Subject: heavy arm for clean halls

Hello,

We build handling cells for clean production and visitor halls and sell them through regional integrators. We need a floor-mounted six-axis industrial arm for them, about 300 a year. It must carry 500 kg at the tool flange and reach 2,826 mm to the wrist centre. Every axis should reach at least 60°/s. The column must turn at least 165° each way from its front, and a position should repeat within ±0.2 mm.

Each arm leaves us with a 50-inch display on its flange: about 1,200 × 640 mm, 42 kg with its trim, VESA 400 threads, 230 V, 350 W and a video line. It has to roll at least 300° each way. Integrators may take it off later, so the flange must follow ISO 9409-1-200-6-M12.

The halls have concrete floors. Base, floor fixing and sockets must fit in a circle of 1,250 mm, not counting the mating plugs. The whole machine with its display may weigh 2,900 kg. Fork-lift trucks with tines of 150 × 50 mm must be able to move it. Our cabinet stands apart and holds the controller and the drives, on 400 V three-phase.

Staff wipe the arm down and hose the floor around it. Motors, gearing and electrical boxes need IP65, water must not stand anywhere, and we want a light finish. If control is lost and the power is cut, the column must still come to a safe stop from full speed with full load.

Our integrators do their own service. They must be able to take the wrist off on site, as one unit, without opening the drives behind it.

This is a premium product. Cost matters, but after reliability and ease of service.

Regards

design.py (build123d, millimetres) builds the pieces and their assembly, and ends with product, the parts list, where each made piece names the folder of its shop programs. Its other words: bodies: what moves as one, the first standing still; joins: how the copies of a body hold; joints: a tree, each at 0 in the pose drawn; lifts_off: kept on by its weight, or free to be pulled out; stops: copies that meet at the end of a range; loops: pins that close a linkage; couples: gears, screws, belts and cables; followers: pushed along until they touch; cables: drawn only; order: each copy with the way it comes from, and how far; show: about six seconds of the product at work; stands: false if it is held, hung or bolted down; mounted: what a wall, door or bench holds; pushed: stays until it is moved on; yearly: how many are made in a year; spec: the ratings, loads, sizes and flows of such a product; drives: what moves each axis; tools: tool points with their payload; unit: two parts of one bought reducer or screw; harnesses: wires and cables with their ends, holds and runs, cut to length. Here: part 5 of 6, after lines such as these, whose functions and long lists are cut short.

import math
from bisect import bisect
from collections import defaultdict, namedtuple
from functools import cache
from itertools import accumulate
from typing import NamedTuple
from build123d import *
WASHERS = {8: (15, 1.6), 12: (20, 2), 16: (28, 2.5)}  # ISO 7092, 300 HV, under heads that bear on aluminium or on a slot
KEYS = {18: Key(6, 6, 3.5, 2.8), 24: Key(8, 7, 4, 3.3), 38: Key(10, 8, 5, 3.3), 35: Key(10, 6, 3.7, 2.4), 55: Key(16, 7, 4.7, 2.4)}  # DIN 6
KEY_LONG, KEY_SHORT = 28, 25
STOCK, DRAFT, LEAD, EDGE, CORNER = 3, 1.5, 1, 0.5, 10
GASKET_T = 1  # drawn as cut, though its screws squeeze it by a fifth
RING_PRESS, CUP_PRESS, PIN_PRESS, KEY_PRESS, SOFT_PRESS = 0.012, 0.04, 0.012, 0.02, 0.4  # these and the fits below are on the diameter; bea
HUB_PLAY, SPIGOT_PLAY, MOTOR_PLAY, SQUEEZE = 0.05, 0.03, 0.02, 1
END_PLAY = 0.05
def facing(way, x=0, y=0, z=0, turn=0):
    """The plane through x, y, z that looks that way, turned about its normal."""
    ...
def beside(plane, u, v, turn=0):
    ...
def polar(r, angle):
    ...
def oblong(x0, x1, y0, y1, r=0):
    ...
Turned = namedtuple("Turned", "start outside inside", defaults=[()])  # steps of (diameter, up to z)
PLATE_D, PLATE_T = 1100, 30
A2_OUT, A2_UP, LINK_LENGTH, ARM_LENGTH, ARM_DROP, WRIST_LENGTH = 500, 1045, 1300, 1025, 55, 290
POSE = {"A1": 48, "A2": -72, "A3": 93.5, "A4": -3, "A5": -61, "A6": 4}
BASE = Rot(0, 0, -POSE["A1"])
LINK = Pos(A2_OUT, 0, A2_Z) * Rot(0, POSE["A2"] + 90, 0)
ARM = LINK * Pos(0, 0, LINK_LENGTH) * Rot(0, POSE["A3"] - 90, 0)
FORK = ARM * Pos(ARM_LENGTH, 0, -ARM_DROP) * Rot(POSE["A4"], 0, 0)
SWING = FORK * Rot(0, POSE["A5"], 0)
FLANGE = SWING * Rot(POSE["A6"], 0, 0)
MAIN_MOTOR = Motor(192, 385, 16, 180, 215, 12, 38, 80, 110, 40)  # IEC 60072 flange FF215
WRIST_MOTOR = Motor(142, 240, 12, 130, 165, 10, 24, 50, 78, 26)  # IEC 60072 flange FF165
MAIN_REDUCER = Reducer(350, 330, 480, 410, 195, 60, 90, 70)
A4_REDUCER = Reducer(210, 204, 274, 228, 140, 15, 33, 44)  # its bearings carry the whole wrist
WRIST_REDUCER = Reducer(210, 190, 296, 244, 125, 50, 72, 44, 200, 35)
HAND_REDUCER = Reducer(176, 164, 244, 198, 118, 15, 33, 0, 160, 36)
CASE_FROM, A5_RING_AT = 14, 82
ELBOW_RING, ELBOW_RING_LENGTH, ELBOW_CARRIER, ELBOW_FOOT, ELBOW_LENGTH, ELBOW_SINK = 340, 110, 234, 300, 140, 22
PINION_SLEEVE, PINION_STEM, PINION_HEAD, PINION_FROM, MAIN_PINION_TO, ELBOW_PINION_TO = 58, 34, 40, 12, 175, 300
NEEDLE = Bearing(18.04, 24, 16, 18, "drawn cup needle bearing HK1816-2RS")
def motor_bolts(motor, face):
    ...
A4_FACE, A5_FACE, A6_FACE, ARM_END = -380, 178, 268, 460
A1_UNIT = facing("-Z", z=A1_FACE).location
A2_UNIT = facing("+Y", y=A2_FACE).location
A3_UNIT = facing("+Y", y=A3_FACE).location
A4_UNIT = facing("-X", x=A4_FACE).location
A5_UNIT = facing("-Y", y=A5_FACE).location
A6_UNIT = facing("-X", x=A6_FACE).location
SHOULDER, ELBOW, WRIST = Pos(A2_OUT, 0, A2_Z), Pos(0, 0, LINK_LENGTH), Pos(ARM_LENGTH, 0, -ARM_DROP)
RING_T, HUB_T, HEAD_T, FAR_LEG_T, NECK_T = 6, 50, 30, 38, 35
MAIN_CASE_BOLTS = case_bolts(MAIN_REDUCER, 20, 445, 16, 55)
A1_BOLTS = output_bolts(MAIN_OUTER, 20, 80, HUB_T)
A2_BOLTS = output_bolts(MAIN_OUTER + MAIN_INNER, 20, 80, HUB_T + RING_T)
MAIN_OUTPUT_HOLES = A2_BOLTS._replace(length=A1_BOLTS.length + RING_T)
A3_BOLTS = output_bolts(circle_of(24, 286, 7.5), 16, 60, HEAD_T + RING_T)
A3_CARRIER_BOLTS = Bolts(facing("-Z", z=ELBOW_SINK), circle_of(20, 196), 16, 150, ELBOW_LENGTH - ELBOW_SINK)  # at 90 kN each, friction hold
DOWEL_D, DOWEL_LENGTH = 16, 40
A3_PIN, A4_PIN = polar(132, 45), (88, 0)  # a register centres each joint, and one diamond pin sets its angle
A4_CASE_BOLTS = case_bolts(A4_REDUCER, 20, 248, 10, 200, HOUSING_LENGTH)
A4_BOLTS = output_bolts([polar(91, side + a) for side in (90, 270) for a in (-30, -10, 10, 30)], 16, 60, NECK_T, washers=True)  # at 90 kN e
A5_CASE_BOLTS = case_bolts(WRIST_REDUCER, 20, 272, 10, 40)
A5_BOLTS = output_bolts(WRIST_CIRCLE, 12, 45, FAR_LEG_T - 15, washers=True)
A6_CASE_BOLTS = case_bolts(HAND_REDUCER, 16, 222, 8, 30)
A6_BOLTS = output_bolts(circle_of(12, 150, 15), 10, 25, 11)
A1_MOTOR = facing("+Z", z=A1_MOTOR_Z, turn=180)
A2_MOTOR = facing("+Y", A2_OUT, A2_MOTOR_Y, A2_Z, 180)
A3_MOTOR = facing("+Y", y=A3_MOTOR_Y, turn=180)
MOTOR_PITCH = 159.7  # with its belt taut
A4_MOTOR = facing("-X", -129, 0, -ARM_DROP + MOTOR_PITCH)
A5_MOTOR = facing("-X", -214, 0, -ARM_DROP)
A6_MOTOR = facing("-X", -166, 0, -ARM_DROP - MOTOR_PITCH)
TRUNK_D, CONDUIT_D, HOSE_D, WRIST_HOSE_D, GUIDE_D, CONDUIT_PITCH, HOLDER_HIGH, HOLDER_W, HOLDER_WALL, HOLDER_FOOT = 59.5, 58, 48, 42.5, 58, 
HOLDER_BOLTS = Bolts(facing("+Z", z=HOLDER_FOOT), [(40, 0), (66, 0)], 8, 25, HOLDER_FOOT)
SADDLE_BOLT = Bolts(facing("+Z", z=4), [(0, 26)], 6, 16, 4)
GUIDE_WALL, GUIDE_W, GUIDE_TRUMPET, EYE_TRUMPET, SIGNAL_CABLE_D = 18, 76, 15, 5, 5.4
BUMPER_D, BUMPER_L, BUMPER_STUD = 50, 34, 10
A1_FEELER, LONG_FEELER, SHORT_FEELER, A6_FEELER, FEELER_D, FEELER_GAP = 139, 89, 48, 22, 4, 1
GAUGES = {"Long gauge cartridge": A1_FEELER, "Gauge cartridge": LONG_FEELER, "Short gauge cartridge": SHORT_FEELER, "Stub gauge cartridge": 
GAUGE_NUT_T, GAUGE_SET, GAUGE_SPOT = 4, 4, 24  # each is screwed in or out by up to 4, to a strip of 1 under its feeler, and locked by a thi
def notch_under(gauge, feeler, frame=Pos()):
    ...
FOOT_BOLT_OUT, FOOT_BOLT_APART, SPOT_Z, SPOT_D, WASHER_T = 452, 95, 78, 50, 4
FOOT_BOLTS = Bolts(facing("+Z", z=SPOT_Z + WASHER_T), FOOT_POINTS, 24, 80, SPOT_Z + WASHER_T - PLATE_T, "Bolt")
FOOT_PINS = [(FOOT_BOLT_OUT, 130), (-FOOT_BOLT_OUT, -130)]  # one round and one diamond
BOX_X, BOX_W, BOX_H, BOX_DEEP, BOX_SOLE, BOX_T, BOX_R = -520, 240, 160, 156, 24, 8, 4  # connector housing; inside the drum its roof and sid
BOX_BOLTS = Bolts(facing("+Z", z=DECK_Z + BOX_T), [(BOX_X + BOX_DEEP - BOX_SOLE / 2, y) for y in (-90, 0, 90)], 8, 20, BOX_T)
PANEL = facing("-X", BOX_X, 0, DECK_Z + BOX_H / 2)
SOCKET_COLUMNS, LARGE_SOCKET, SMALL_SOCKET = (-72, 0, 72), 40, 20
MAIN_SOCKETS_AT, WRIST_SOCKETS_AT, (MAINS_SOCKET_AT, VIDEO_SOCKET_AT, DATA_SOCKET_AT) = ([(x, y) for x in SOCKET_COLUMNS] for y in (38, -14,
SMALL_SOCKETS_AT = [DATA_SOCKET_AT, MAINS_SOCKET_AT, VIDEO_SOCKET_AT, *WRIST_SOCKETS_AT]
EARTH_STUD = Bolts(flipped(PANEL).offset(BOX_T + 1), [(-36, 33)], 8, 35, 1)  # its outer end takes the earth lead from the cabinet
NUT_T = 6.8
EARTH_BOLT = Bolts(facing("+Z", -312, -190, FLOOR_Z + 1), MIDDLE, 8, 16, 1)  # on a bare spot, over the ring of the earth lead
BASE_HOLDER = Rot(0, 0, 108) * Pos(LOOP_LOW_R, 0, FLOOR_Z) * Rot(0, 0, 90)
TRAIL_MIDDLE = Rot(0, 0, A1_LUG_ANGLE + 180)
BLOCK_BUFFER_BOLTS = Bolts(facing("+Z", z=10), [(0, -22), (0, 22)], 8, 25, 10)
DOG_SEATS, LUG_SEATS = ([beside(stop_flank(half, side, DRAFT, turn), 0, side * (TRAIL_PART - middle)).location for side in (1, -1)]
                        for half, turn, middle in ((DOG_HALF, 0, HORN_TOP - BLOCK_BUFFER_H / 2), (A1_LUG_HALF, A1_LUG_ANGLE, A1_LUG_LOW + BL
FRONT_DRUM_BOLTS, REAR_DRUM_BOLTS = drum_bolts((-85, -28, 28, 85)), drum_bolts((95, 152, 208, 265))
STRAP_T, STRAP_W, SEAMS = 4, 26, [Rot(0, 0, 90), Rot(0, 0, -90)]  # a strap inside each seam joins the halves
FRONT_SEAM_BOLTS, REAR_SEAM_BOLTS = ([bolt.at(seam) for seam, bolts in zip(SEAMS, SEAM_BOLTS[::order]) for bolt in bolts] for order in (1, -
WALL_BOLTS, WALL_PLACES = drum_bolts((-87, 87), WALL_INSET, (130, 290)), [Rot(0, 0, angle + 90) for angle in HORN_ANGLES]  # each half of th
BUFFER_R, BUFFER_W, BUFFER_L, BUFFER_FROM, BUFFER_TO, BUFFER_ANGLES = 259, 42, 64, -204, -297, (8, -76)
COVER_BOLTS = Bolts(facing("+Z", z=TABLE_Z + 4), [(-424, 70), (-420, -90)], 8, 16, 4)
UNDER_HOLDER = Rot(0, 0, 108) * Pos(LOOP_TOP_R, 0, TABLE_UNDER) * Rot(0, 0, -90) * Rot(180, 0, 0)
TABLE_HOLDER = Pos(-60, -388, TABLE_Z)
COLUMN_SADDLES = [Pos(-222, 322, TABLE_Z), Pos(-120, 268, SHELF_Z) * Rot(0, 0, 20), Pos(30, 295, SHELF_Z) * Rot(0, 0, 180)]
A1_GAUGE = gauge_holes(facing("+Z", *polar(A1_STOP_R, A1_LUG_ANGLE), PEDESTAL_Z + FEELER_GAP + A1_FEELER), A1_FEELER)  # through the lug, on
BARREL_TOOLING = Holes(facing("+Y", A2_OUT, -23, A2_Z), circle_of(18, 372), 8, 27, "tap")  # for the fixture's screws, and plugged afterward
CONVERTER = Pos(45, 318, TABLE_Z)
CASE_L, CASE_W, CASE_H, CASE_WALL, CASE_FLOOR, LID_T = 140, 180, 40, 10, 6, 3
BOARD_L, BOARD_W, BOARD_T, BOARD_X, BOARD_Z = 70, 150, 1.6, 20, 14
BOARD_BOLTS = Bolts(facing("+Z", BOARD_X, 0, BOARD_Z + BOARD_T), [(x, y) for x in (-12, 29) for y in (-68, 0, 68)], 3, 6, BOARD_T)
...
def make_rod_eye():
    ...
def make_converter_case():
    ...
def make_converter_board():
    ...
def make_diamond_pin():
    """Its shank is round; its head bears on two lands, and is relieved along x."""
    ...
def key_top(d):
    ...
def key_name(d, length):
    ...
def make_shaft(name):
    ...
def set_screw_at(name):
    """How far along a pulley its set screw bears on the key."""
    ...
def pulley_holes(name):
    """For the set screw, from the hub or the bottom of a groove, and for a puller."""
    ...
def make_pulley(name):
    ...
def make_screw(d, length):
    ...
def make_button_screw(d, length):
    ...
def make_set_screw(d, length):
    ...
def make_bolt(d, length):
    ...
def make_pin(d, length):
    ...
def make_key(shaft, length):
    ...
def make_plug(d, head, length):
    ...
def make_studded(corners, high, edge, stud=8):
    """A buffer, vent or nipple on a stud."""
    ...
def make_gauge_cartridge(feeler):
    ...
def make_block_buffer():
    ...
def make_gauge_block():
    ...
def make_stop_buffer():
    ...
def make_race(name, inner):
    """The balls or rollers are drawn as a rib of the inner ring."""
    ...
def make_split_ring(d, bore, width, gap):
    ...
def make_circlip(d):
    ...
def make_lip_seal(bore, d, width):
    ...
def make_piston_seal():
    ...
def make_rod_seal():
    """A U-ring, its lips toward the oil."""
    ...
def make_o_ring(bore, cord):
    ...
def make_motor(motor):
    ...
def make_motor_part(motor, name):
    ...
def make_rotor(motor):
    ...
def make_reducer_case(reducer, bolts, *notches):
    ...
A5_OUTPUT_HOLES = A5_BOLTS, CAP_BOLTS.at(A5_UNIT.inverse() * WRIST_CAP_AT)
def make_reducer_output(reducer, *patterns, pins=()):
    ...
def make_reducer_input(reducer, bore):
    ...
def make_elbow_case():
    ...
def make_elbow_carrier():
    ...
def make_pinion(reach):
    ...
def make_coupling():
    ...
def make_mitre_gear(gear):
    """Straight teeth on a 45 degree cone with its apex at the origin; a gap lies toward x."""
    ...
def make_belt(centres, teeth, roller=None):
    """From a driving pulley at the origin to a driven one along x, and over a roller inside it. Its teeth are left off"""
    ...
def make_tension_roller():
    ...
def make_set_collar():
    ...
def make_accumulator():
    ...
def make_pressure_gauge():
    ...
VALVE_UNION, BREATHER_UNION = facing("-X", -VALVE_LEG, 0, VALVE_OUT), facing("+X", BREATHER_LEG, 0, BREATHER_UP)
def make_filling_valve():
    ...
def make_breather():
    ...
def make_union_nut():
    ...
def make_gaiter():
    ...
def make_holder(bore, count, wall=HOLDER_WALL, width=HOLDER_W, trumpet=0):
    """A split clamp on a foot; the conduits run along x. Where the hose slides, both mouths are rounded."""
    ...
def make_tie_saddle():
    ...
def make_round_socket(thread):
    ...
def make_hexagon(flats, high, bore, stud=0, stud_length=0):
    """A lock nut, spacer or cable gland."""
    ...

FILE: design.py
def make_trim_bar():
    with BuildPart() as bar:
        extrude(outline(facing("+X"), oblong(TRIM_TO, TRIM_FROM, DISPLAY_BACK + 4, DISPLAY_FRONT + 4, 4)), DISPLAY_W / 2, both=True)
        extrude(outline(facing("+Z", z=DISPLAY_BACK), oblong(-230, 230, TRIM_TO + 6, TRIM_FROM - 6, 4)), CARRIER_T)
        extrude(outline(facing("+Z", 0, (TRIM_FROM + TRIM_TO) / 2, DISPLAY_FRONT + 4), SENSOR_D), -3, mode=Mode.SUBTRACT)
        add(cuts(*TRIM_BOLTS.tapped()), mode=Mode.SUBTRACT)
    return bar.part


# ---------------------------------------------------------------- where each copy goes, in the order of assembly

PLACES, BODIES, JOINS = defaultdict(list), defaultdict(list), []


def at(frame, x=0, y=0, z=0):
    return [round(v, 3) for v in (frame * Pos(x, y, z)).position]


def way(frame, x=0, y=0, z=1):
    return [round(v, 7) for v in (frame * Pos(x, y, z)).position - frame.position]


def copy_of(piece, on, place):
    PLACES[piece].append(place)
    BODIES[on].append(f"{piece}-{len(PLACES[piece])}")
    return BODIES[on][-1]


def join(a, b, how="press"):
    JOINS.append([a, b, how])


class Steps(list):
    """Steps of assembly. A copy comes along its own z, from below if its travel is negative."""

    def put(self, names, side, travel):
        self.append({"put": names, "from": [math.copysign(1, travel) * v for v in side], "travel": abs(travel)} if any("put" in s for s in self) else {"put": names})

    def fit(self, piece, on, place, travel=60, side=None, pressed=None):
        name = copy_of(piece, on, place)
        self.put([name], side or way(place), travel)
        if pressed:
            join(name, pressed)
        return name

    def unit(self, parts, place, travel):
        names = [copy_of(piece, on, own[0] if own else place) for piece, on, *own in parts]
        self.put(names, way(place), travel)
        return names

    def each(self, piece, on, frame, holes, travel=30):
        places = [frame * p for p in holes.places]
        self.put([copy_of(piece, on, p) for p in places], way(places[0]), travel)

    def screw(self, bolts, on, frame=Pos(), reach=4):
        if bolts.washers:
            self.each(f"Washer M{bolts.d}", on, frame, bolts._replace(seat=bolts.seat.offset(-WASHERS[bolts.d][1])), bolts.length + reach)
        self.each(f"{bolts.head} M{bolts.d}x{bolts.length}", on, frame, bolts, bolts.length + reach)

    def go_on(self, move, count=1):
        """The way out of the last steps goes on with a second move."""
        self[-count:] = [{"put": step["put"], "path": [[round(step["travel"] * v, 7) for v in step["from"]], move]} for step in self[-count:]]

    def group(self, name, steps, side, travel):
        self.append({"group": name, "steps": steps})
        self.put(["@" + name], side, travel)

    def bearing(self, name, place, travel, inner, outer):
        """inner and outer: the body of each ring, and the copy that it is pressed on or in, if any."""
        rings = self.unit([(f"Bearing {name} inner", inner[0]), (f"Bearing {name} outer", outer[0])], place, travel)
        for ring, (_, seat) in zip(rings, (inner, outer)):
            if seat:
                join(ring, seat)

    def seal(self, piece, on, place):
        """It is stretched or folded into its groove."""
        self.append({"put": [copy_of(piece, on, place)], "in_place": "opened"})

    def circlip(self, d, on, place, travel, seat):
        join(self.fit(f"Circlip {d}", on, place * Pos(0, 0, END_PLAY), travel), seat, "snap")

    def holder(self, piece, on, place, length=HOLDER_BOLTS.length):
        self.fit(piece, on, place)
        self.screw(HOLDER_BOLTS._replace(length=length), on, place)

    def saddle(self, on, place):
        self.fit("Tie saddle", on, place)
        self.screw(SADDLE_BOLT, on, place)

    def key(self, shaft, k, on, frame):
        d, (middle, length) = SHAFTS[shaft].d, SHAFTS[shaft].keys[k]
        self.fit(key_name(d, length), on, frame * facing("+X", d / 2 - KEYS[d].sunk, 0, middle).location, 10, pressed=f"{shaft}-{len(PLACES[shaft])}")

    def pulley(self, name, on, place, travel, shaft):
        self.fit(name, on, place, travel, pressed=shaft)
        screw = facing("+X", key_top(PULLEYS[name][1]) + 6, 0, set_screw_at(name))
        self.fit("Set screw M5x6", on, place * screw.location, round(pulley_holes(name)[0].plane.origin.X - screw.origin.X) + 8)

    def gauge(self, piece, on, frame, holes):
        place = frame * holes[0].places[0]
        aside = Steps()
        name = aside.fit(piece, on, place)
        aside.fit("Thin nut M8", on, place, -GAUGES[piece] - 2 * GAUGE_NUT_T)
        self.group(name.lower(), aside, way(place), GAUGES[piece] + 2)

    def motor(self, size, on, rotor, place, turn=0):
        return self.unit([(f"{size} {part}", on) for part in ("motor", "stator", "brake", "resolver")] + [(f"{size} rotor", rotor, place * Rot(0, 0, turn))], place, 500)[-1]

    def main_motor(self, on, rotor, place, size="Main"):
        """Its splined shaft slides into the reducer's pinion, so four screws free it."""
        self.motor(size, on, rotor, place)
        self.screw(motor_bolts(MAIN_MOTOR, Plane.XY), on, place)


def cartridge(stage, on, sleeve, turning, meshes):
    """A large mitre gear on its sleeve, in two bearings. meshes: it is turned half a tooth, to meet its mate."""
    steps, frame = Steps(), stage * Rot(0, 0, meshes * 180 / LARGE_MITRE.teeth)
    housing = steps.fit("Gear cartridge", on, stage)
    shaft = f"{sleeve}-{len(PLACES[sleeve]) + 1}"
    steps.bearing("6007", stage * Pos(0, 0, OUTER_BEARING), 40, (turning, shaft), (on, housing))
    steps.seal("Cartridge O-ring", on, stage * Pos(0, 0, O_RING_AT))
    steps.fit(sleeve, turning, frame, 140)
    steps.bearing("6007", stage * Pos(0, 0, LARGE_MITRE.back), -50, (turning, shaft), (on, housing))
    steps.key(sleeve, 0, turning, frame)
    steps.fit("Large mitre gear", turning, frame, -40, pressed=shaft)
    if SHAFTS[sleeve].needles:
        steps.fit("Needle bearing", turning, frame * Pos(0, 0, SHAFTS[sleeve].start), -40, pressed=shaft)
        steps.fit("Needle bearing", turning, frame * Pos(0, 0, SHAFTS[sleeve].end - NEEDLE.width - SHAFTS[sleeve].needles[1]), 30 + SHAFTS[sleeve].needles[1], pressed=shaft)
    steps.circlip(SHAFTS[sleeve].d, turning, frame * Pos(0, 0, SLEEVE_CLIP), SHAFTS[sleeve].end - SLEEVE_CLIP + 2, shaft)
    steps.fit("Shaft seal", on, stage * Pos(0, 0, SEAL_AT), SHAFTS[sleeve].end - SLEEVE_CLIP, pressed=housing)
    if not SHAFTS[sleeve].spline:
        steps.key(sleeve, 1, turning, frame)
    return steps, frame, shaft


def inner_shaft(steps, stage, name, turning, meshes, gear=True):
    """The shaft that runs inside a cartridge's sleeve, with a thrust washer at each end of this."""
    aside, frame = Steps(), stage * Rot(0, 0, meshes * 180 / SMALL_MITRE.teeth)
    shaft = aside.fit(name, turning, frame)
    if gear:
        aside.key(name, 0, turning, frame)
        aside.fit("Small mitre gear", turning, frame, -30, pressed=shaft)
        aside.circlip(SHAFTS[name].d, turning, frame * Pos(0, 0, GEAR_CLIP), -10, shaft)
    else:
        aside.fit("Set collar", turning, collar := frame * Pos(0, 0, SMALL_MITRE.back - COLLAR_W), SHAFTS[name].end)
        aside.fit("Set screw M6x8", turning, collar * facing("+X", SHAFTS[name].d / 2 + 8, 0, COLLAR_W / 2).location, 12)
    aside.fit("Thrust washer", turning, frame * Pos(0, 0, SMALL_MITRE.back), SHAFTS[name].end)
    steps.group(name, aside, way(stage), -SHAFTS[name].end)
    steps.fit("Thrust ring", turning, frame * Pos(0, 0, SHAFTS[name].clips[-1] - THRUST_RING_T + END_PLAY), 40)
    steps.circlip(SHAFTS[name].d, turning, frame * Pos(0, 0, SHAFTS[name].clips[-1]), 40, shaft)
    steps.key(name, -1, turning, frame)
    return frame, shaft


def drive_gears(fork, casting):
    """The A6 tube's cartridge, with the A5 shaft through it and on into its bearing in the front wall."""
    drive, cap, aside, turning = FORK * DRIVE_STAGE, FORK * TIP_FACE.location, Steps(), "A5 rotor"
    gears, *_ = cartridge(drive, "fork", "A6 tube", "A6 tube", False)
    shaft = aside.fit("A5 shaft", turning, drive)
    aside.circlip(SHAFTS["A5 shaft"].d, turning, drive * Pos(0, 0, SMALL_MITRE.back), -110, shaft)
    aside.key("A5 shaft", 0, turning, drive)
    aside.fit("Small mitre gear", turning, drive, -110, pressed=shaft)
    gears.group("A5 shaft", aside, way(drive), -SHAFTS["A5 shaft"].end)
    fork.group("drive gears", gears, way(drive), 220)
    fork.screw(CARTRIDGE_BOLTS, "fork", drive)
    fork.fit("Gear spacer", turning, drive, -100)
    fork.fit("Shim pack", turning, drive * Pos(0, 0, TIP_SHOULDER - SHIM_T), -40)
    fork.bearing("6202", drive * Pos(0, 0, TIP_AT), -40, (turning, shaft), ("fork", casting))
    fork.fit("Shim pack", turning, drive * Pos(0, 0, TIP_AT - SHIM_T), -40)
    fork.circlip(TIP_BEARING.bore, turning, drive * Pos(0, 0, TIP_CLIP), -20, shaft)
    sealed = Steps()
    sealed.fit("Bearing cap", "fork", cap)
    sealed.seal("Cap O-ring", "fork", cap * Pos(0, 0, BEARING_CAP_RING))
    fork.group("bearing cap", sealed, way(cap), 40)
    fork.screw(BEARING_CAP_BOLTS, "fork", cap)


def radial(point, z=0, up=1):
    """A place whose x points away from the axis."""
    return Plane((*point, z), (*point, 0), (0, 0, up)).location


def reversed_at(z):
    return Pos(0, 0, z + PULLEY_W) * Rot(180, 0, 0)


def build_base(steps):
    plate = steps.fit("Floor plate", "base", BASE)
    steps.fit("Foot pin", "base", BASE * Pos(*FOOT_PINS[0], PLATE_T - DOWEL_LENGTH / 2), pressed=plate)
    steps.fit("Diamond pin", "base", BASE * radial(FOOT_PINS[1], PLATE_T), pressed=plate)
    steps.fit("Base", "base", BASE)
    steps.each("Washer M24", "base", BASE * Pos(0, 0, -WASHER_T), FOOT_BOLTS, 80)
    steps.screw(FOOT_BOLTS, "base", BASE)
    steps.holder("Conduit clamp", "base", BASE * BASE_HOLDER)
    steps.screw(EARTH_BOLT, "base", BASE)
    panel = Steps()
    panel.fit("Connector housing", "base", BASE)
    for piece, nut, points in (("Motor socket", "Large lock nut", MAIN_SOCKETS_AT), ("Round socket", "Lock nut", SMALL_SOCKETS_AT)):
        for point in points:
            panel.fit(piece, "base", socket := BASE * beside(PANEL, *point).location)
            panel.fit(nut, "base", socket * Pos(0, 0, -BOX_T - 5), -20)
    panel.screw(EARTH_STUD, "base", BASE)
    for k in (1, 2):
        panel.fit("Nut M8", "base", BASE * EARTH_STUD.places[0] * Pos(0, 0, -EARTH_STUD.grip - BOX_T - k * NUT_T), -30)
    steps.group("connector housing", panel, way(BASE), 400)
    steps.screw(BOX_BOLTS, "base", BASE)
    steps.unit([("Main reducer case", "base"), ("Main reducer output", "column", A1_UNIT), ("Main pinion", "A1 rotor", A1_MOTOR.location)], BASE * A1_UNIT, -200)
    steps.screw(MAIN_CASE_BOLTS, "base", BASE * A1_UNIT)
    ring = Steps()
    ring.fit("Trailing ring", "trailing ring", BASE * TRAIL_MIDDLE)
    for seat in DOG_SEATS:
        ring.fit("Block buffer", "trailing ring", BASE * TRAIL_MIDDLE * seat, 20)
        ring.screw(BLOCK_BUFFER_BOLTS, "trailing ring", BASE * TRAIL_MIDDLE * seat)
    steps.group("trailing ring", ring, way(BASE), 240)
    for place in WALL_PLACES:
        steps.fit("Loop wall", "base", BASE * place, 460)
        for screw in WALL_BOLTS:
            steps.screw(screw, "base", BASE * place)


def build_column(steps):
    column = Steps()
    column.fit("Column", "column", Pos())
    column.holder("Conduit clamp", "column", UNDER_HOLDER)
    column.holder("Conduit holder", "column", TABLE_HOLDER)
    for place in COLUMN_SADDLES:
        column.saddle("column", place)
    for seat in LUG_SEATS:
        column.fit("Block buffer", "column", seat, 20)
        column.screw(BLOCK_BUFFER_BOLTS, "column", seat)
    column.gauge("Long gauge cartridge", "column", Pos(), A1_GAUGE)
    column.each("Set screw M8x8", "column", Pos(), BARREL_TOOLING)
    steps.group("column", column, [0, 0, 1], 200)
    steps.screw(A1_BOLTS, "column", A1_UNIT)
    steps.main_motor("column", "A1 rotor", A1_MOTOR.location)
    steps.unit([("Main reducer case", "column"), ("Main reducer output", "link arm", LINK * A2_UNIT), ("Main pinion", "A2 rotor", A2_MOTOR.location)], SHOULDER * A2_UNIT, -500)
    steps.screw(MAIN_CASE_BOLTS, "column", SHOULDER * A2_UNIT)
    steps.main_motor("column", "A2 rotor", A2_MOTOR.location)
    box = Steps()
    box.fit("Converter case", "column", CONVERTER)
    box.each("Cable gland", "column", CONVERTER, GLANDS)
    box.fit("Converter board", "column", CONVERTER * Pos(BOARD_X, 0, BOARD_Z))
    box.screw(BOARD_BOLTS, "column", CONVERTER)
    steps.group("resolver converter", box, [0, 1, 0], 300)
    steps.screw(CASE_BOLTS, "column", CONVERTER)
    steps[-1] = {"put": steps[-1]["put"], "path": [[0, 0, 60], [0, 300, 0]]}


def build_link_arm(steps):
    link = Steps()
    casting = link.fit("Link arm", "link arm", LINK)
    for angle in BUFFER_ANGLES:
        link.fit("Stop buffer", "link arm", LINK * beside(facing("-Y", y=BUFFER_FROM), *polar(BUFFER_R, angle), angle).location, -90, pressed=casting)
    link.gauge("Gauge cartridge", "link arm", LINK, A2_GAUGE)
    for seat in A3_BUMPERS:
        link.each("Round buffer", "link arm", LINK, seat, 12)
    for plug in LINK_PLUGS:
        link.each("Oil plug", "link arm", LINK, plug)
    steps.group("link arm", link, [0, -1, 0], 300)
    steps.fit("Shoulder ring", "link arm", LINK * A2_UNIT * facing("-Z", z=-HUB_T).location, 260)
    steps.screw(A2_BOLTS, "link arm", LINK * A2_UNIT)


def build_counterbalance(steps):
    rod_end = ROD * facing("+X", -ROD_EYE_NECK - ROD_LENGTH).location
    piston_at, gland_at, head_at = rod_end * Pos(0, 0, -ROD_FROM), BALANCER * facing("+X", BLOCK_TO).location, BALANCER * FOOT_CAP_AT
    along, unit, plunger, eye = way(BALANCER, 1, 0, 0), Steps(), Steps(), Steps()
    seat, behind = facing("-Y", y=PIN_BEARING.width / 2).location, facing("+Y", y=PIN_BEARING.width / 2).location
    barrel = unit.fit("Cylinder barrel", "cylinder", BALANCER * facing("+X", BARREL_FROM - BARREL_SPIGOT).location)
    join(unit.fit("Cylinder foot", "cylinder", BALANCER, -30, along), barrel, "weld")  # MAG, all round; the bore is honed afterwards
    join(unit.fit("Cylinder head", "cylinder", BALANCER, 30, along), barrel, "weld")
    plunger.fit("Piston", "rod", piston_at)
    plunger.seal("Rod O-ring", "rod", piston_at * Pos(0, 0, PISTON_RING_AT))
    plunger.fit("Piston rod", "rod", rod_end, 20)
    plunger.screw(PISTON_BOLT, "rod", rod_end)
    plunger.seal("Piston seal", "rod", piston_at * Pos(0, 0, PISTON_SEAL_AT + 0.1))
    for z in PISTON_BANDS_AT:
        plunger.seal("Piston band", "rod", piston_at * Pos(0, 0, z + 0.1))
    unit.group("piston", plunger, along, 500)
    sealed = Steps()
    gland = sealed.fit("Rod gland", "cylinder", gland_at)
    for piece, z in (("Rod seal", ROD_SEAL_AT + EDGE), ("Rod band", GLAND_BAND_AT + 0.1), ("Gland O-ring", GLAND_RING_AT)):
        sealed.seal(piece, "cylinder", gland_at * Pos(0, 0, z))
    unit.group("gland", sealed, along, 140)
    unit.screw(GLAND_BOLTS, "cylinder", BALANCER)
    unit.fit("Gaiter", "cylinder", gland_at * Pos(0, 0, GLAND_BOLTS.grip), 100, pressed=gland)
    unit.fit("Stud M20x60", "rod", ROD * facing("+X", -ROD_EYE_NECK + STUD_IN_EYE).location)
    ring = eye.fit("Rod eye", "rod", ROD)
    eye.bearing("NNF5010", ROD * seat, 60, ("link arm", "Eye pin-1"), ("rod", ring))
    eye.circlip(PIN_BEARING.d, "rod", ROD * seat * Pos(0, 0, PIN_BEARING.width), 10, ring)
    eye.each("Grease nipple", "rod", ROD, EYE_NIPPLE)
    unit.group("rod eye", eye, along, 60)
    unit.bearing("NNF5010", BALANCER * seat, 80, ("column", "Pivot pin-1"), ("cylinder", "Cylinder foot-1"))
    unit.each("Breather", "cylinder", BALANCER, BREATHER)
    relief = Steps()
    relief.fit("Relief pipe", "cylinder", BALANCER)
    for port, union in ((BREATHER, BREATHER_UNION), (FILLER, VALVE_UNION)):
        nut = relief.fit("Union nut", "cylinder", BALANCER * port.places[0] * union.location, -UNION_NUT)
    unit.group("relief pipe", relief, along, UNION_NUT)
    unit.go_on(way(BALANCER, 0, -200, 0))
    unit.each("Filling valve", "cylinder", BALANCER, FILLER)
    unit[-1]["aside"] = {nut: way(BALANCER, -UNION_NUT, 0, 0)}
    unit.each("Pressure gauge", "cylinder", BALANCER, GAUGE_PORT)
    unit.each("Accumulator", "cylinder", BALANCER, VESSEL_PORTS)
    unit.fit("Accumulator guard", "cylinder", BALANCER, -70, along)
    unit.screw(GUARD_BOLTS, "cylinder", BALANCER)
    for port in (BLEEDERS, RISER, NEAR_PORT, FAR_PORT):
        unit.each("Bleed plug" if port is BLEEDERS else "Oil plug", "cylinder", BALANCER, port)
    unit.fit("Pivot spacer", "column", BALANCER * behind)
    unit.fit("Eye spacer", "link arm", ROD * behind)
    steps.group("counterbalance", unit, way(BALANCER, -1, 0, 0.2), 400)
    steps.fit("Pivot pin", "column", BALANCER * seat * Pos(0, 0, PIN_BEARING.width), 200, pressed="Column-1")
    steps.fit("Pivot washer", "column", PIVOT_WASHER_AT, 30)
    steps.screw(PIVOT_BOLT, "column", PIVOT_WASHER_AT)
    steps.fit("Eye pin", "link arm", LINK * EYE_PIN_AT, 160, pressed="Link arm-1")
    steps.screw(EYE_BOLT, "link arm", LINK * EYE_PIN_AT)
    steps.fit("Distance ring", "cylinder", BALANCER * facing("-Y").location)
    steps.fit("Foot cap", "cylinder", head_at)
    steps.screw(FOOT_CAP_BOLTS, "cylinder", head_at)
    steps.each("Grease nipple", "cylinder", head_at, NIPPLE)


def build_forearm(steps):
    arm = Steps()
    casting = arm.fit("Forearm", "forearm", ARM)
    arm.fit("Diamond pin", "forearm", ARM * A3_UNIT * radial(A3_PIN, ELBOW_LENGTH, -1), 40, pressed=casting)
    arm.unit([("Elbow reducer carrier", "forearm"), ("Elbow reducer ring", "link arm", LINK * ELBOW * A3_UNIT), ("Elbow pinion", "A3 rotor", ARM * A3_MOTOR.location)], ARM * A3_UNIT, -360)
    arm.screw(A3_CARRIER_BOLTS, "forearm", ARM * A3_UNIT)
    arm.fit("Gauge block", "forearm", ARM * A3_GAUGE.location)
    arm.screw(GAUGE_BOLTS, "forearm", ARM * A3_GAUGE.location)
    arm.each("Filler plug", "forearm", ARM, ARM_PLUG)
    arm.each("Vent cap", "forearm", ARM, ARM_VENT)
    arm.screw(TOP_PAD_BOLTS, "forearm", ARM)
    steps.group("forearm", arm, [0, 1, 0], 200)
    steps.fit("Elbow ring", "link arm", LINK * ELBOW * A3_UNIT * facing("-Z", z=-HEAD_T).location, 200)
    steps.screw(A3_BOLTS, "link arm", LINK * ELBOW * A3_UNIT)
    steps.main_motor("forearm", "A3 rotor", ARM * A3_MOTOR.location, "Elbow")
    for piece, place in zip(("Conduit holder", "Head holder"), LINK_HOLDERS):
        steps.holder(piece, "link arm", LINK * place)
    steps.holder("Arm holder", "forearm", ARM * ARM_HOLDER)
    for place in ARM_SADDLES:
        steps.saddle("forearm", ARM * place)
    steps.fit("Wrist housing", "forearm", ARM * facing("+X", ARM_END, 0, -ARM_DROP).location)
    steps.unit([("A4 reducer case", "forearm"), ("A4 reducer output", "fork", FORK * A4_UNIT), ("A4 reducer input", "A4 tube")], ARM * WRIST * A4_UNIT, -80)
    steps.screw(A4_CASE_BOLTS, "forearm", ARM * WRIST * A4_UNIT)
    tube, stage = Steps(), ARM * WRIST * DRIVE_STAGE * Rot(0, 0, -90)
    shaft = tube.fit("A4 tube", "A4 tube", stage)
    tube.circlip(55, "A4 tube", stage * Pos(0, 0, SHAFTS["A4 tube"].clips[0]), 60, shaft)
    tube.bearing("6011", stage * Pos(0, 0, A4_BEARING), 80, ("A4 tube", shaft), ("forearm", "Forearm-1"))
    tube.circlip(55, "A4 tube", stage * Pos(0, 0, SHAFTS["A4 tube"].clips[1]), 60, shaft)
    tube.fit("Bearing retainer", "forearm", ARM * RETAINER_AT)
    tube.key("A4 tube", 0, "A4 tube", stage)
    steps.group("A4 tube", tube, way(stage), 850)
    steps.screw(RETAINER_BOLTS, "forearm", ARM * RETAINER_AT)
    steps.pulley("A4 pulley", "A4 tube", stage * Pos(0, 0, A4_BELT), 200, shaft)
    steps[-1] = {"put": steps[-1]["put"], "path": [way(ARM, z=120), way(ARM, -200, 0, 0)]}  # its set screw, through the A4 motor's window


def build_wrist_drives(steps):
    """All this stays in the forearm when the wrist is drawn off."""
    drive, unit = FORK * DRIVE_STAGE, Steps()
    for slide in SLIDES:
        middle = beside(slide, 0, 0, -90).offset(PULLEY_REACH - (PULLEY_W + PULLEY_FLANGE) / 2)
        steps.append({"put": [copy_of("Motor belt", "forearm", ARM * middle.location)], "in_place": "threaded"})  # folded, through the motor's bore
    housing = unit.fit("Pulley housing", "forearm", place := ARM * WRIST * DRIVE_STAGE * Pos(0, 0, HOUSING_AT))
    unit.bearing("6011", place, -30, ("A6 tube", "A6 drive pulley-1"), ("forearm", housing))
    pulley = unit.fit("A6 drive pulley", "A6 tube", drive * reversed_at(A6_BELT), 80)
    unit.bearing("6011", place * Pos(0, 0, HUB_SPAN), 40, ("A6 tube", pulley), ("forearm", housing))
    unit.circlip(55, "A6 tube", place * Pos(0, 0, HUB_SPAN + HUB_BEARING.width), 20, pulley)
    steps.group("A6 pulley unit", unit, way(drive), 120)
    for axis, face, slide in (("A4", A4_MOTOR, SLIDES[0]), ("A5", A5_MOTOR, None), ("A6", A6_MOTOR, SLIDES[1])):
        motor, place, bolts = Steps(), ARM * face.location, motor_bolts(WRIST_MOTOR, face)
        rotor = motor.motor("Wrist", "forearm", f"{axis} rotor", place, -POSE["A4"] * (axis == "A5"))
        if slide:
            motor.fit("Motor plate", "forearm", ARM * slide.location)
            motor.fit("Plate ring", "forearm", ARM * slide.location * Pos(0, 0, SLIDE_T - PLATE_RING_T), 20)
            motor.screw(bolts._replace(length=25), "forearm", ARM)
            motor.screw(JACK_BOLTS, "forearm", ARM * slide.location)
            motor.pulley("Motor pulley", f"{axis} rotor", place * reversed_at(PULLEY_FLANGE - PULLEY_REACH), 60, rotor)
        else:
            motor.fit("Coupling", "A5 rotor", drive * Pos(0, 0, COUPLING_AT), -40, pressed=rotor)
        steps.group(f"{axis} motor", motor, way(place), 200)
        steps.screw(SLIDE_BOLTS.at(slide.location) if slide else bolts, "forearm", ARM, 135 if slide else 4)
        if slide:
            steps.go_on(way(ARM * slide.location, 0, 300, 0), 2)

def build_wrist(steps):
    fork, drive, lay, cross, output = Steps(), FORK * DRIVE_STAGE, FORK * LAY_STAGE, FORK * CROSS_STAGE, SWING * OUTPUT_STAGE
    casting = fork.fit("Fork", "fork", FORK)
    fork.fit("Diamond pin", "fork", FORK * A4_UNIT * radial(A4_PIN), 30, pressed=casting)
    drive_gears(fork, casting)
    gears, outer, sleeve = cartridge(lay, "fork", "Gear sleeve", "A6 lay", True)
    inner, shaft = inner_shaft(gears, lay, "Lay shaft", "A5 lay", True)
    fork.group("lay gears", gears, way(lay), 160)
    fork.screw(CARTRIDGE_BOLTS, "fork", lay)
    fork.pulley("A6 lay pulley", "A6 lay", outer * Pos(0, 0, INNER_BELT), 80, sleeve)
    fork.pulley("A5 lay pulley", "A5 lay", inner * Pos(0, 0, OUTER_BELT), 40, shaft)
    steps.group("fork", fork, way(drive), -850)
    steps.screw(A4_BOLTS, "fork", FORK * A4_UNIT)
    steps.gauge("Gauge cartridge", "fork", FORK, A4_GAUGE)
    for piece, holes in (("Oil plug", FORK_PLUGS), ("Set screw M8x8", CHAMBER_PLUGS), ("Set screw M8x8", FORK_TOOLING[1])):
        steps.each(piece, "fork", FORK, holes)
    for side in BUFFER_SIDES:
        steps.fit("Buffer seat", "fork", FORK * side)
        steps.screw(BUFFER_SEAT_BOLTS, "fork", FORK * side)
        steps.each("Wrist buffer", "fork", FORK * side, A5_BUFFER)

    hand = Steps()
    housing = hand.fit("Swing housing", "swing", SWING)
    gears, *_ = cartridge(output, "swing", "Output sleeve", "A6 input", False)
    hand.group("output gear", gears, way(output), 220)
    hand.screw(CARTRIDGE_BOLTS._replace(length=16), "swing", output)
    hand.unit([("A6 reducer case", "swing"), ("A6 reducer output", "flange", FLANGE * A6_UNIT), ("A6 reducer input", "A6 input")], SWING * A6_UNIT, -100)
    hand.screw(A6_CASE_BOLTS, "swing", SWING * A6_UNIT)
    reducer = Steps()
    reducer.unit([("A5 reducer case", "swing"), ("A5 reducer output", "fork", FORK * A5_UNIT), ("A5 reducer input", "A5 input", FORK * A5_UNIT)], SWING * A5_UNIT, -80)
    reducer.seal("Reducer O-ring", "swing", SWING * A5_UNIT * Pos(0, 0, A5_RING_AT))
    hand.group("A5 reducer", reducer, way(SWING * A5_UNIT), -80)
    hand.screw(A5_CASE_BOLTS, "swing", SWING * A5_UNIT)
    hand.fit("Swing seal", "swing", cross * Pos(0, 0, SWING_BEARING - SWING_SEAL.width - 1), 40, pressed=housing)
    hand.bearing("61819", cross * Pos(0, 0, SWING_BEARING), 30, ("fork", None), ("swing", housing))
    for piece, holes in (("Oil plug", SWING_PLUGS), ("Set screw M8x8", SWING_VENTS)):
        hand.each(piece, "swing", SWING, holes)
    hand.fit("Nose plate", "swing", SWING * NOSE_PAD.location)
    hand.screw(NOSE_PLATE_BOLTS, "swing", SWING * NOSE_PAD.location)
    steps.group("swing housing", hand, way(FORK, 1, 0, 0), 300)
    steps.fit("Wrist cap", "fork", FORK * WRIST_CAP_AT)
    steps.screw(A5_BOLTS, "fork", FORK * A5_UNIT)
    steps.screw(CAP_BOLTS, "fork", FORK * WRIST_CAP_AT)
    steps.gauge("Short gauge cartridge", "fork", FORK, A5_GAUGE)
    gears, outer, sleeve = cartridge(cross, "fork", "Gear sleeve", "A6 cross", 1 - POSE["A5"] * LARGE_MITRE.teeth / 180)
    inner, shaft = inner_shaft(gears, cross, "Cross shaft", "A5 input", False, gear=False)
    steps.group("cross gears", gears, way(cross), 280)
    steps.screw(CARTRIDGE_BOLTS, "fork", cross)
    steps.pulley("A6 pulley", "A6 cross", outer * Pos(0, 0, INNER_BELT), 80, sleeve)
    steps.pulley("A5 pulley", "A5 input", inner * Pos(0, 0, OUTER_BELT), 40, shaft)
    for k, (seat, bolt) in enumerate(zip(ROLLER_SEATS, ROLLER_BOLTS)):
        place = FORK * seat.offset(k * ROLLER_LENGTH).location
        steps.fit("Wrist belt", "fork", lay * Pos(0, 0, ROLLER_BOSS + (k + 0.5) * ROLLER_LENGTH) * Rot(180 * k, 0, 0), 80, way(lay))
        if k:
            steps.fit("Roller spacer", "fork", FORK * seat.location, 80)
        steps.append({"put": [copy_of("Tension roller", "fork", place)], "path": [way(place, 0, (2 * k - 1) * (FLANGE_HIGH + 1), 0), way(place, z=80)]})
        steps.screw(bolt, "fork", FORK)
    steps.fit("Cover gasket", "fork", FORK * facing("-Y", y=NEAR_OUT).location)
    steps.fit("Wrist cover", "fork", FORK, 60, way(cross))
    steps.screw(WRIST_COVER_BOLTS, "fork", FORK)
    steps.fit("Tool flange", "flange", FLANGE * facing("+X", A6_FACE).location)
    steps.screw(A6_BOLTS, "flange", FLANGE * A6_UNIT)
    steps.gauge("Stub gauge cartridge", "swing", SWING, A6_GAUGE)
    for seat in HAND_HOLES:
        steps.fit("Hand hole gasket", "forearm", ARM * seat.location)
        steps.fit("Hand hole cover", "forearm", ARM * seat.offset(GASKET_T).location)
        steps.screw(HAND_COVER_BOLTS, "forearm", ARM * seat.location)
    steps.fit("Cowl", "forearm", ARM, 100, [0, 1, 0])
    steps.screw(COWL_BOLTS, "forearm", ARM)


def build_dress(steps):
    post = Steps()
    post.fit("Hose post", "forearm", ARM)
    post.holder("Hose holder", "forearm", ARM * POST_HOLDER, 20)
    steps.group("hose post", post, way(ARM), 100)
    steps.screw(POST_BOLTS, "forearm", ARM)
    steps.fit("Hose rail", "forearm", ARM, 100)
    steps.screw(RAIL_BOLTS, "forearm", ARM)
    for piece, place in (("Hose eye", RAIL_EYE), ("Hose guide", RAIL_GUIDE)):
        steps.holder(piece, "forearm", ARM * place, 20)
    steps.fit("Tool pin", "flange", TOOL * Pos(*TOOL_PIN[0], -TOOL_PIN_SUNK), pressed="Tool flange-1")
    steps.unit([("Slip ring rotor", "flange"), ("Slip ring stator", "swing", STATOR)], TOOL, 120)
    steps.each("Bracket spacer", "swing", SWING * Pos(0, TAB_T, 0), SPACER_SEATS)
    steps.fit("Hose bracket", "swing", SWING, 40, way(SWING, 0, 1, 0))
    steps.screw(BRACKET_BOLTS, "swing", SWING)
    steps.holder("Bell holder", "swing", SWING * BELL_HOLDER, 20)
    steps.fit("Display carrier", "flange", TOOL)
    steps.screw(TOOL_BOLTS, "flange", TOOL)
    steps.unit([("Display", "flange"), ("Screen bed", "flange"), ("Screen", "flange")], TOOL, 100)
    for point in DISPLAY_BOLTS.points:
        steps.screw(DISPLAY_BOLTS._replace(points=[point]), "flange", TOOL)
    steps.fit("Trim bar", "flange", TOOL, 140)
    steps.screw(TRIM_BOLTS, "flange", TOOL)


def build_covers(steps):
    steps.fit("Lid gasket", "column", CONVERTER * Pos(0, 0, CASE_H))
    steps.fit("Converter lid", "column", CONVERTER * Pos(0, 0, CASE_H + GASKET_T))
    steps.screw(LID_BOLTS, "column", CONVERTER)
    steps.fit("Slot cover", "column", Pos(), 200, [-1, 0, 0])
    steps.screw(COVER_BOLTS, "column")
    front, rear = Steps(), Steps()
    front.fit("Front drum shell", "base", BASE)
    for seam in SEAMS:
        front.fit("Seam strap", "base", BASE * seam, 30, way(BASE * seam, -1, 0, 0))
    for screw in FRONT_SEAM_BOLTS:
        front.screw(screw, "base", BASE)
    steps.group("front drum shell", front, way(BASE, 1, 0, 0), 600)
    rear.fit("Edge seal", "base", BASE, -200, pressed=rear.fit("Rear drum shell", "base", BASE))
    steps.group("rear drum shell", rear, way(BASE, 1, 0, 0), -600)
    for screw in FRONT_DRUM_BOLTS + REAR_DRUM_BOLTS + REAR_SEAM_BOLTS:
        steps.screw(screw, "base", BASE)


ORDER = Steps()
for build in (build_base, build_column, build_link_arm, build_forearm, build_wrist_drives, build_wrist, build_counterbalance, build_dress, build_covers):
    build(ORDER)


def copies(piece, shape):
    return [place * shape for place in PLACES[piece]]


if __name__ == "__main__":
    assembly = Compound(children=[
        *copies("Floor plate", make_floor_plate()),  # Floor plate
        *copies("Foot pin", make_pin(DOWEL_D, DOWEL_LENGTH)),  # Foot pin
        *copies("Base", make_base()),  # Base
        *copies("Washer M24", make_ring(44, 25, WASHER_T)),  # Washer M24
        *copies("Bolt M24x80", make_bolt(24, 80)),  # Bolt M24x80
        *copies("Conduit clamp", make_holder(TRUNK_D, 1)),  # Conduit clamp
        *copies("Screw M8x25", make_screw(8, 25)),  # Screw M8x25
        *copies("Screw M8x16", make_screw(8, 16)),  # Screw M8x16
        *copies("Connector housing", make_connector_housing()),  # Connector housing
        *copies("Motor socket", make_round_socket(LARGE_SOCKET)),  # Motor socket
        *copies("Large lock nut", make_hexagon(46, 5, LARGE_SOCKET)),  # Large lock nut
        *copies("Round socket", make_round_socket(SMALL_SOCKET)),  # Round socket
        *copies("Lock nut", make_hexagon(24, 5, SMALL_SOCKET)),  # Lock nut
        *copies("Nut M8", make_hexagon(13, NUT_T, 8)),  # Nut M8
        *copies("Main reducer case", make_reducer_case(MAIN_REDUCER, MAIN_CASE_BOLTS)),  # Main reducer case
        *copies("Main reducer output", make_reducer_output(MAIN_REDUCER, MAIN_OUTPUT_HOLES)),  # Main reducer output
        *copies("Main pinion", make_pinion(MAIN_PINION_TO)),  # Main pinion
        *copies("Block buffer", make_block_buffer()),  # Block buffer
        *copies("Loop wall", make_loop_wall()),  # Loop wall
        *copies("Screw M8x35", make_screw(8, 35)),  # Screw M8x35
        *copies("Trailing ring", make_trailing_ring()),  # Trailing ring
        *copies("Screw M16x55", make_screw(16, 55)),  # Screw M16x55
        *copies("Column", make_column()),  # Column
        *copies("Conduit holder", make_holder(CONDUIT_D, 2)),  # Conduit holder
        *copies("Tie saddle", make_tie_saddle()),  # Tie saddle
        *copies("Screw M6x16", make_screw(6, 16)),  # Screw M6x16
        *copies("Long gauge cartridge", make_gauge_cartridge(A1_FEELER)),  # Long gauge cartridge
        *copies("Gauge cartridge", make_gauge_cartridge(LONG_FEELER)),  # Gauge cartridge
        *copies("Short gauge cartridge", make_gauge_cartridge(SHORT_FEELER)),  # Short gauge cartridge
        *copies("Stub gauge cartridge", make_gauge_cartridge(A6_FEELER)),  # Stub gauge cartridge
        *copies("Thin nut M8", make_hexagon(13, GAUGE_NUT_T, 8)),  # Thin nut M8
        *copies("Set screw M8x8", make_set_screw(8, 8)),  # Set screw M8x8
        *copies("Screw M20x80", make_screw(20, 80)),  # Screw M20x80
        *copies("Main motor", make_motor(MAIN_MOTOR)),  # Main motor
        *copies("Main stator", make_motor_part(MAIN_MOTOR, "stator")),  # Main stator
        *copies("Main brake", make_motor_part(MAIN_MOTOR, "brake")),  # Main brake
        *copies("Main resolver", make_motor_part(MAIN_MOTOR, "resolver")),  # Main resolver
        *copies("Main rotor", make_rotor(MAIN_MOTOR)),  # Main rotor
        *copies("Elbow motor", make_motor(MAIN_MOTOR)),  # Elbow motor
        *copies("Elbow stator", make_motor_part(MAIN_MOTOR, "stator")),  # Elbow stator
        *copies("Elbow brake", make_motor_part(MAIN_MOTOR, "brake")),  # Elbow brake
        *copies("Elbow resolver", make_motor_part(MAIN_MOTOR, "resolver")),  # Elbow resolver
        *copies("Elbow rotor", make_rotor(MAIN_MOTOR)),  # Elbow rotor
        *copies("Screw M12x40", make_screw(12, 40)),  # Screw M12x40
        *copies("Converter case", make_converter_case()),  # Converter case
        *copies("Cable gland", make_hexagon(14, 16, SIGNAL_CABLE_D, 12, 8)),  # Cable gland
        *copies("Converter board", make_converter_board()),  # Converter board
        *copies("Screw M3x6", make_screw(3, 6)),  # Screw M3x6
        *copies("Link arm", make_link_arm()),  # Link arm
        *copies("Stop buffer", make_stop_buffer()),  # Stop buffer
        *copies("Oil plug", make_plug(16, 21, 12)),  # Oil plug
        *copies("Shoulder ring", make_shoulder_ring()),  # Shoulder ring
        *copies("Forearm", make_forearm()),  # Forearm
        *copies("Elbow reducer carrier", make_elbow_carrier()),  # Elbow reducer carrier
        *copies("Elbow reducer ring", make_elbow_case()),  # Elbow reducer ring
        *copies("Elbow pinion", make_pinion(ELBOW_PINION_TO)),  # Elbow pinion
        *copies("Screw M16x150", make_screw(16, 150)),  # Screw M16x150
        *copies("Diamond pin", make_diamond_pin()),  # Diamond pin
        *copies("Round buffer", make_studded(BUMPER_D, BUMPER_L, 3, BUMPER_STUD)),  # Round buffer
        *copies("Gauge block", make_gauge_block()),  # Gauge block
        *copies("Filler plug", make_plug(24, 48, 14)),  # Filler plug
        *copies("Vent cap", make_studded(polygon_of(6, 27), 32, 3)),  # Vent cap
        *copies("Screw M10x16", make_screw(10, 16)),  # Screw M10x16
        *copies("Elbow ring", make_elbow_ring()),  # Elbow ring
        *copies("Screw M16x60", make_screw(16, 60)),  # Screw M16x60
        *copies("Wrist housing", make_wrist_housing()),  # Wrist housing
        *copies("A4 reducer case", make_reducer_case(A4_REDUCER, A4_CASE_BOLTS, notch_under(A4_GAUGE, LONG_FEELER, A4_UNIT))),  # A4 reducer case
        *copies("A4 reducer output", make_reducer_output(A4_REDUCER, A4_BOLTS, pins=[A4_PIN])),  # A4 reducer output
        *copies("A4 reducer input", make_reducer_input(A4_REDUCER, SHAFTS["A4 tube"].d)),  # A4 reducer input
        *copies("Screw M10x200", make_screw(10, 200)),  # Screw M10x200
        *copies("A4 tube", make_shaft("A4 tube")),  # A4 tube
        *copies("Bearing 6011 inner", make_race("6011", inner=True)),  # Bearing 6011 inner
        *copies("Bearing 6011 outer", make_race("6011", inner=False)),  # Bearing 6011 outer
        *copies("Bearing retainer", make_bearing_retainer()),  # Bearing retainer
        *copies("Circlip 55", make_circlip(55)),  # Circlip 55
        *copies("Key 16x7x28", make_key(55, KEY_LONG)),  # Key 16x7x28
        *copies("A4 pulley", make_pulley("A4 pulley")),  # A4 pulley
        *copies("Set screw M5x6", make_set_screw(5, 6)),  # Set screw M5x6
        *copies("Button screw M6x16", make_button_screw(6, 16)),  # Button screw M6x16
        *copies("Button screw M6x20", make_button_screw(6, 20)),  # Button screw M6x20
        *copies("Pulley housing", make_pulley_housing()),  # Pulley housing
        *copies("A6 drive pulley", make_pulley("A6 drive pulley")),  # A6 drive pulley
        *copies("Fork", make_fork()),  # Fork
        *copies("Gear cartridge", make_gear_cartridge()),  # Gear cartridge
        *copies("A6 tube", make_shaft("A6 tube")),  # A6 tube
        *copies("Bearing 6007 inner", make_race("6007", inner=True)),  # Bearing 6007 inner
        *copies("Bearing 6007 outer", make_race("6007", inner=False)),  # Bearing 6007 outer
        *copies("Shaft seal", make_lip_seal(35 - SQUEEZE, 62 + SOFT_PRESS, SEAL_W)),  # Shaft seal
        *copies("Cartridge O-ring", make_o_ring(95, 3)),  # Cartridge O-ring
        *copies("Circlip 35", make_circlip(35)),  # Circlip 35
        *copies("Key 10x6x25", make_key(35, KEY_SHORT)),  # Key 10x6x25
        *copies("Key 10x6x28", make_key(35, KEY_LONG)),  # Key 10x6x28
        *copies("Large mitre gear", make_mitre_gear(LARGE_MITRE)),  # Large mitre gear
        *copies("Needle bearing", make_ring(NEEDLE.d + CUP_PRESS, NEEDLE.bore, NEEDLE.width)),  # Needle bearing
        *copies("A5 shaft", make_shaft("A5 shaft")),  # A5 shaft
        *copies("Key 6x6x25", make_key(18, KEY_SHORT)),  # Key 6x6x25
        *copies("Key 6x6x28", make_key(18, KEY_LONG)),  # Key 6x6x28
        *copies("Circlip 18", make_circlip(18)),  # Circlip 18
        *copies("Circlip 15", make_circlip(15)),  # Circlip 15
        *copies("Gear spacer", make_gear_spacer()),  # Gear spacer
        *copies("Shim pack", make_ring(21, 15.1, SHIM_T)),  # Shim pack
        *copies("Bearing 6202 inner", make_race("6202", inner=True)),  # Bearing 6202 inner
        *copies("Bearing 6202 outer", make_race("6202", inner=False)),  # Bearing 6202 outer
        *copies("Bearing cap", make_bearing_cap()),  # Bearing cap
        *copies("Cap O-ring", make_o_ring(TIP_BEARING.d - 5, 3)),  # Cap O-ring
        *copies("Small mitre gear", make_mitre_gear(SMALL_MITRE)),  # Small mitre gear
        *copies("Thrust washer", make_ring(40, 18.1, 2 - END_PLAY)),  # Thrust washer
        *copies("Screw M6x20", make_screw(6, 20)),  # Screw M6x20
        *copies("Gear sleeve", make_shaft("Gear sleeve")),  # Gear sleeve
        *copies("A6 lay pulley", make_pulley("A6 lay pulley")),  # A6 lay pulley
        *copies("Lay shaft", make_shaft("Lay shaft")),  # Lay shaft
        *copies("Thrust ring", make_ring(30, 18.1, THRUST_RING_T)),  # Thrust ring
        *copies("A5 lay pulley", make_pulley("A5 lay pulley")),  # A5 lay pulley
        *copies("Washer M16", make_ring(WASHERS[16][0], 17, WASHERS[16][1])),  # Washer M16
        *copies("Washer M12", make_ring(WASHERS[12][0], 13, WASHERS[12][1])),  # Washer M12
        *copies("Wrist buffer", make_studded(BUMPER_D, WRIST_BUFFER_L, 4, BUMPER_STUD)),  # Wrist buffer
        *copies("Buffer seat", make_buffer_seat()),  # Buffer seat
        *copies("Screw M8x65", make_screw(8, 65)),  # Screw M8x65
        *copies("Swing housing", make_swing_housing()),  # Swing housing
        *copies("Output sleeve", make_shaft("Output sleeve")),  # Output sleeve
        *copies("A6 reducer case", make_reducer_case(HAND_REDUCER, A6_CASE_BOLTS)),  # A6 reducer case
        *copies("A6 reducer output", make_reducer_output(HAND_REDUCER, A6_BOLTS)),  # A6 reducer output
        *copies("A6 reducer input", make_reducer_input(HAND_REDUCER, SHAFTS["Output sleeve"].d)),  # A6 reducer input
        *copies("Screw M8x30", make_screw(8, 30)),  # Screw M8x30
        *copies("A5 reducer case", make_reducer_case(WRIST_REDUCER, A5_CASE_BOLTS, notch_under(A5_GAUGE, SHORT_FEELER, A5_UNIT))),  # A5 reducer case
        *copies("A5 reducer output", make_reducer_output(WRIST_REDUCER, *A5_OUTPUT_HOLES)),  # A5 reducer output
        *copies("A5 reducer input", make_reducer_input(WRIST_REDUCER, SHAFTS["Cross shaft"].d)),  # A5 reducer input
        *copies("Screw M10x30", make_screw(10, 30)),  # Screw M10x30
        *copies("Screw M10x40", make_screw(10, 40)),  # Screw M10x40
        *copies("Reducer O-ring", make_o_ring(WRIST_REDUCER.body - 5, 3)),  # Reducer O-ring
        *copies("Swing seal", make_lip_seal(SWING_SEAL.bore - SQUEEZE, SWING_SEAL.d + SOFT_PRESS, SWING_SEAL.width)),  # Swing seal
        *copies("Nose plate", make_nose_plate()),  # Nose plate
        *copies("Button screw M6x10", make_button_screw(6, 10)),  # Button screw M6x10
        *copies("Bearing 61819 inner", make_race("61819", inner=True)),  # Bearing 61819 inner
        *copies("Bearing 61819 outer", make_race("61819", inner=False)),  # Bearing 61819 outer
        *copies("Wrist cap", make_wrist_cap()),  # Wrist cap
        *copies("Screw M6x45", make_screw(6, 45)),  # Screw M6x45
        *copies("Screw M12x45", make_screw(12, 45)),  # Screw M12x45
        *copies("A6 pulley", make_pulley("A6 pulley")),  # A6 pulley
        *copies("Cross shaft", make_shaft("Cross shaft")),  # Cross shaft
        *copies("Set collar", make_set_collar()),  # Set collar
        *copies("Set screw M6x8", make_set_screw(6, 8)),  # Set screw M6x8
        *copies("A5 pulley", make_pulley("A5 pulley")),  # A5 pulley
        *copies("Wrist belt", make_belt(-LAY_X, WRIST_TEETH, (-LAY_X / 2, ROLLER_OUT))),  # Wrist belt
        *copies("Tension roller", make_tension_roller()),  # Tension roller
        *copies("Roller spacer", make_ring(20, 8.4, ROLLER_LENGTH)),  # Roller spacer
        *copies("Button screw M8x55", make_button_screw(8, 55)),  # Button screw M8x55
        *copies("Button screw M8x90", make_button_screw(8, 90)),  # Button screw M8x90
        *copies("Cover gasket", make_cover_gasket()),  # Cover gasket
        *copies("Wrist cover", make_wrist_cover()),  # Wrist cover
        *copies("Tool flange", make_tool_flange()),  # Tool flange
        *copies("Screw M10x25", make_screw(10, 25)),  # Screw M10x25
        *copies("Coupling", make_coupling()),  # Coupling
        *copies("Motor belt", make_belt(MOTOR_PITCH, MOTOR_TEETH)),  # Motor belt
        *copies("Motor plate", make_motor_plate()),  # Motor plate
        *copies("Plate ring", make_ring(PLATE_RING + 6, PLATE_RING, PLATE_RING_T)),  # Plate ring
        *copies("Bolt M6x20", make_bolt(6, 20)),  # Bolt M6x20
        *copies("Washer M8", make_ring(WASHERS[8][0], 8.4, WASHERS[8][1])),  # Washer M8
        *copies("Wrist motor", make_motor(WRIST_MOTOR)),  # Wrist motor
        *copies("Wrist stator", make_motor_part(WRIST_MOTOR, "stator")),  # Wrist stator
        *copies("Wrist brake", make_motor_part(WRIST_MOTOR, "brake")),  # Wrist brake
        *copies("Wrist resolver", make_motor_part(WRIST_MOTOR, "resolver")),  # Wrist resolver
        *copies("Wrist rotor", make_rotor(WRIST_MOTOR)),  # Wrist rotor
        *copies("Motor pulley", make_pulley("Motor pulley")),  # Motor pulley
        *copies("Hand hole gasket", make_hand_hole_gasket()),  # Hand hole gasket
        *copies("Hand hole cover", make_hand_hole_cover()),  # Hand hole cover
        *copies("Button screw M5x16", make_button_screw(5, 16)),  # Button screw M5x16
        *copies("Cowl", make_cowl()),  # Cowl
        *copies("Screw M12x35", make_screw(12, 35)),  # Screw M12x35
        *copies("Cylinder barrel", make_cylinder_barrel()),  # Cylinder barrel
        *copies("Cylinder foot", make_cylinder_foot()),  # Cylinder foot
        *copies("Cylinder head", make_cylinder_head()),  # Cylinder head
        *copies("Piston rod", make_piston_rod()),  # Piston rod
        *copies("Piston", make_piston()),  # Piston
        *copies("Rod O-ring", make_o_ring(ROD_D - 1, 3)),  # Rod O-ring
        *copies("Piston band", make_split_ring(BORE - HUB_PLAY, BORE - 2 * BAND_T, BAND_W - 0.2, 2)),  # Piston band
        *copies("Rod band", make_split_ring(ROD_D + 2 * BAND_T, ROD_D + HUB_PLAY, BAND_W - 0.2, 2)),  # Rod band
        *copies("Screw M20x50", make_screw(20, 50)),  # Screw M20x50
        *copies("Piston seal", make_piston_seal()),  # Piston seal
        *copies("Rod gland", make_rod_gland()),  # Rod gland
        *copies("Rod seal", make_rod_seal()),  # Rod seal
        *copies("Gland O-ring", make_o_ring(GLAND_BORE - 5, 3)),  # Gland O-ring
        *copies("Gaiter", make_gaiter()),  # Gaiter
        *copies("Stud M20x60", turned(Turned(-STUD_LENGTH, [(20, 0)]))),  # Stud M20x60
        *copies("Rod eye", make_rod_eye()),  # Rod eye
        *copies("Bearing NNF5010 inner", make_race("NNF5010", inner=True)),  # Bearing NNF5010 inner
        *copies("Bearing NNF5010 outer", make_race("NNF5010", inner=False)),  # Bearing NNF5010 outer
        *copies("Circlip 80", make_circlip(80)),  # Circlip 80
        *copies("Breather", make_breather()),  # Breather
        *copies("Filling valve", make_filling_valve()),  # Filling valve
        *copies("Relief pipe", make_relief_pipe()),  # Relief pipe
        *copies("Union nut", make_union_nut()),  # Union nut
        *copies("Pressure gauge", make_pressure_gauge()),  # Pressure gauge
        *copies("Accumulator", make_accumulator()),  # Accumulator
        *copies("Accumulator guard", make_accumulator_guard()),  # Accumulator guard
        *copies("Bleed plug", make_plug(10, 14, 10)),  # Bleed plug
        *copies("Pivot spacer", make_pivot_spacer()),  # Pivot spacer
        *copies("Pivot pin", make_pivot_pin()),  # Pivot pin
        *copies("Pivot washer", make_pivot_washer()),  # Pivot washer
        *copies("Screw M12x30", make_screw(12, 30)),  # Screw M12x30
        *copies("Eye pin", make_eye_pin()),  # Eye pin
        *copies("Eye spacer", make_eye_spacer()),  # Eye spacer
        *copies("Screw M12x130", make_screw(12, 130)),  # Screw M12x130
        *copies("Distance ring", make_distance_ring()),  # Distance ring
        *copies("Foot cap", make_foot_cap()),  # Foot cap
        *copies("Grease nipple", make_studded(polygon_of(6, 11), 12, 2)),  # Grease nipple
        *copies("Hose post", make_hose_post()),  # Hose post
        *copies("Hose rail", make_hose_rail()),  # Hose rail
        *copies("Screw M8x20", make_screw(8, 20)),  # Screw M8x20
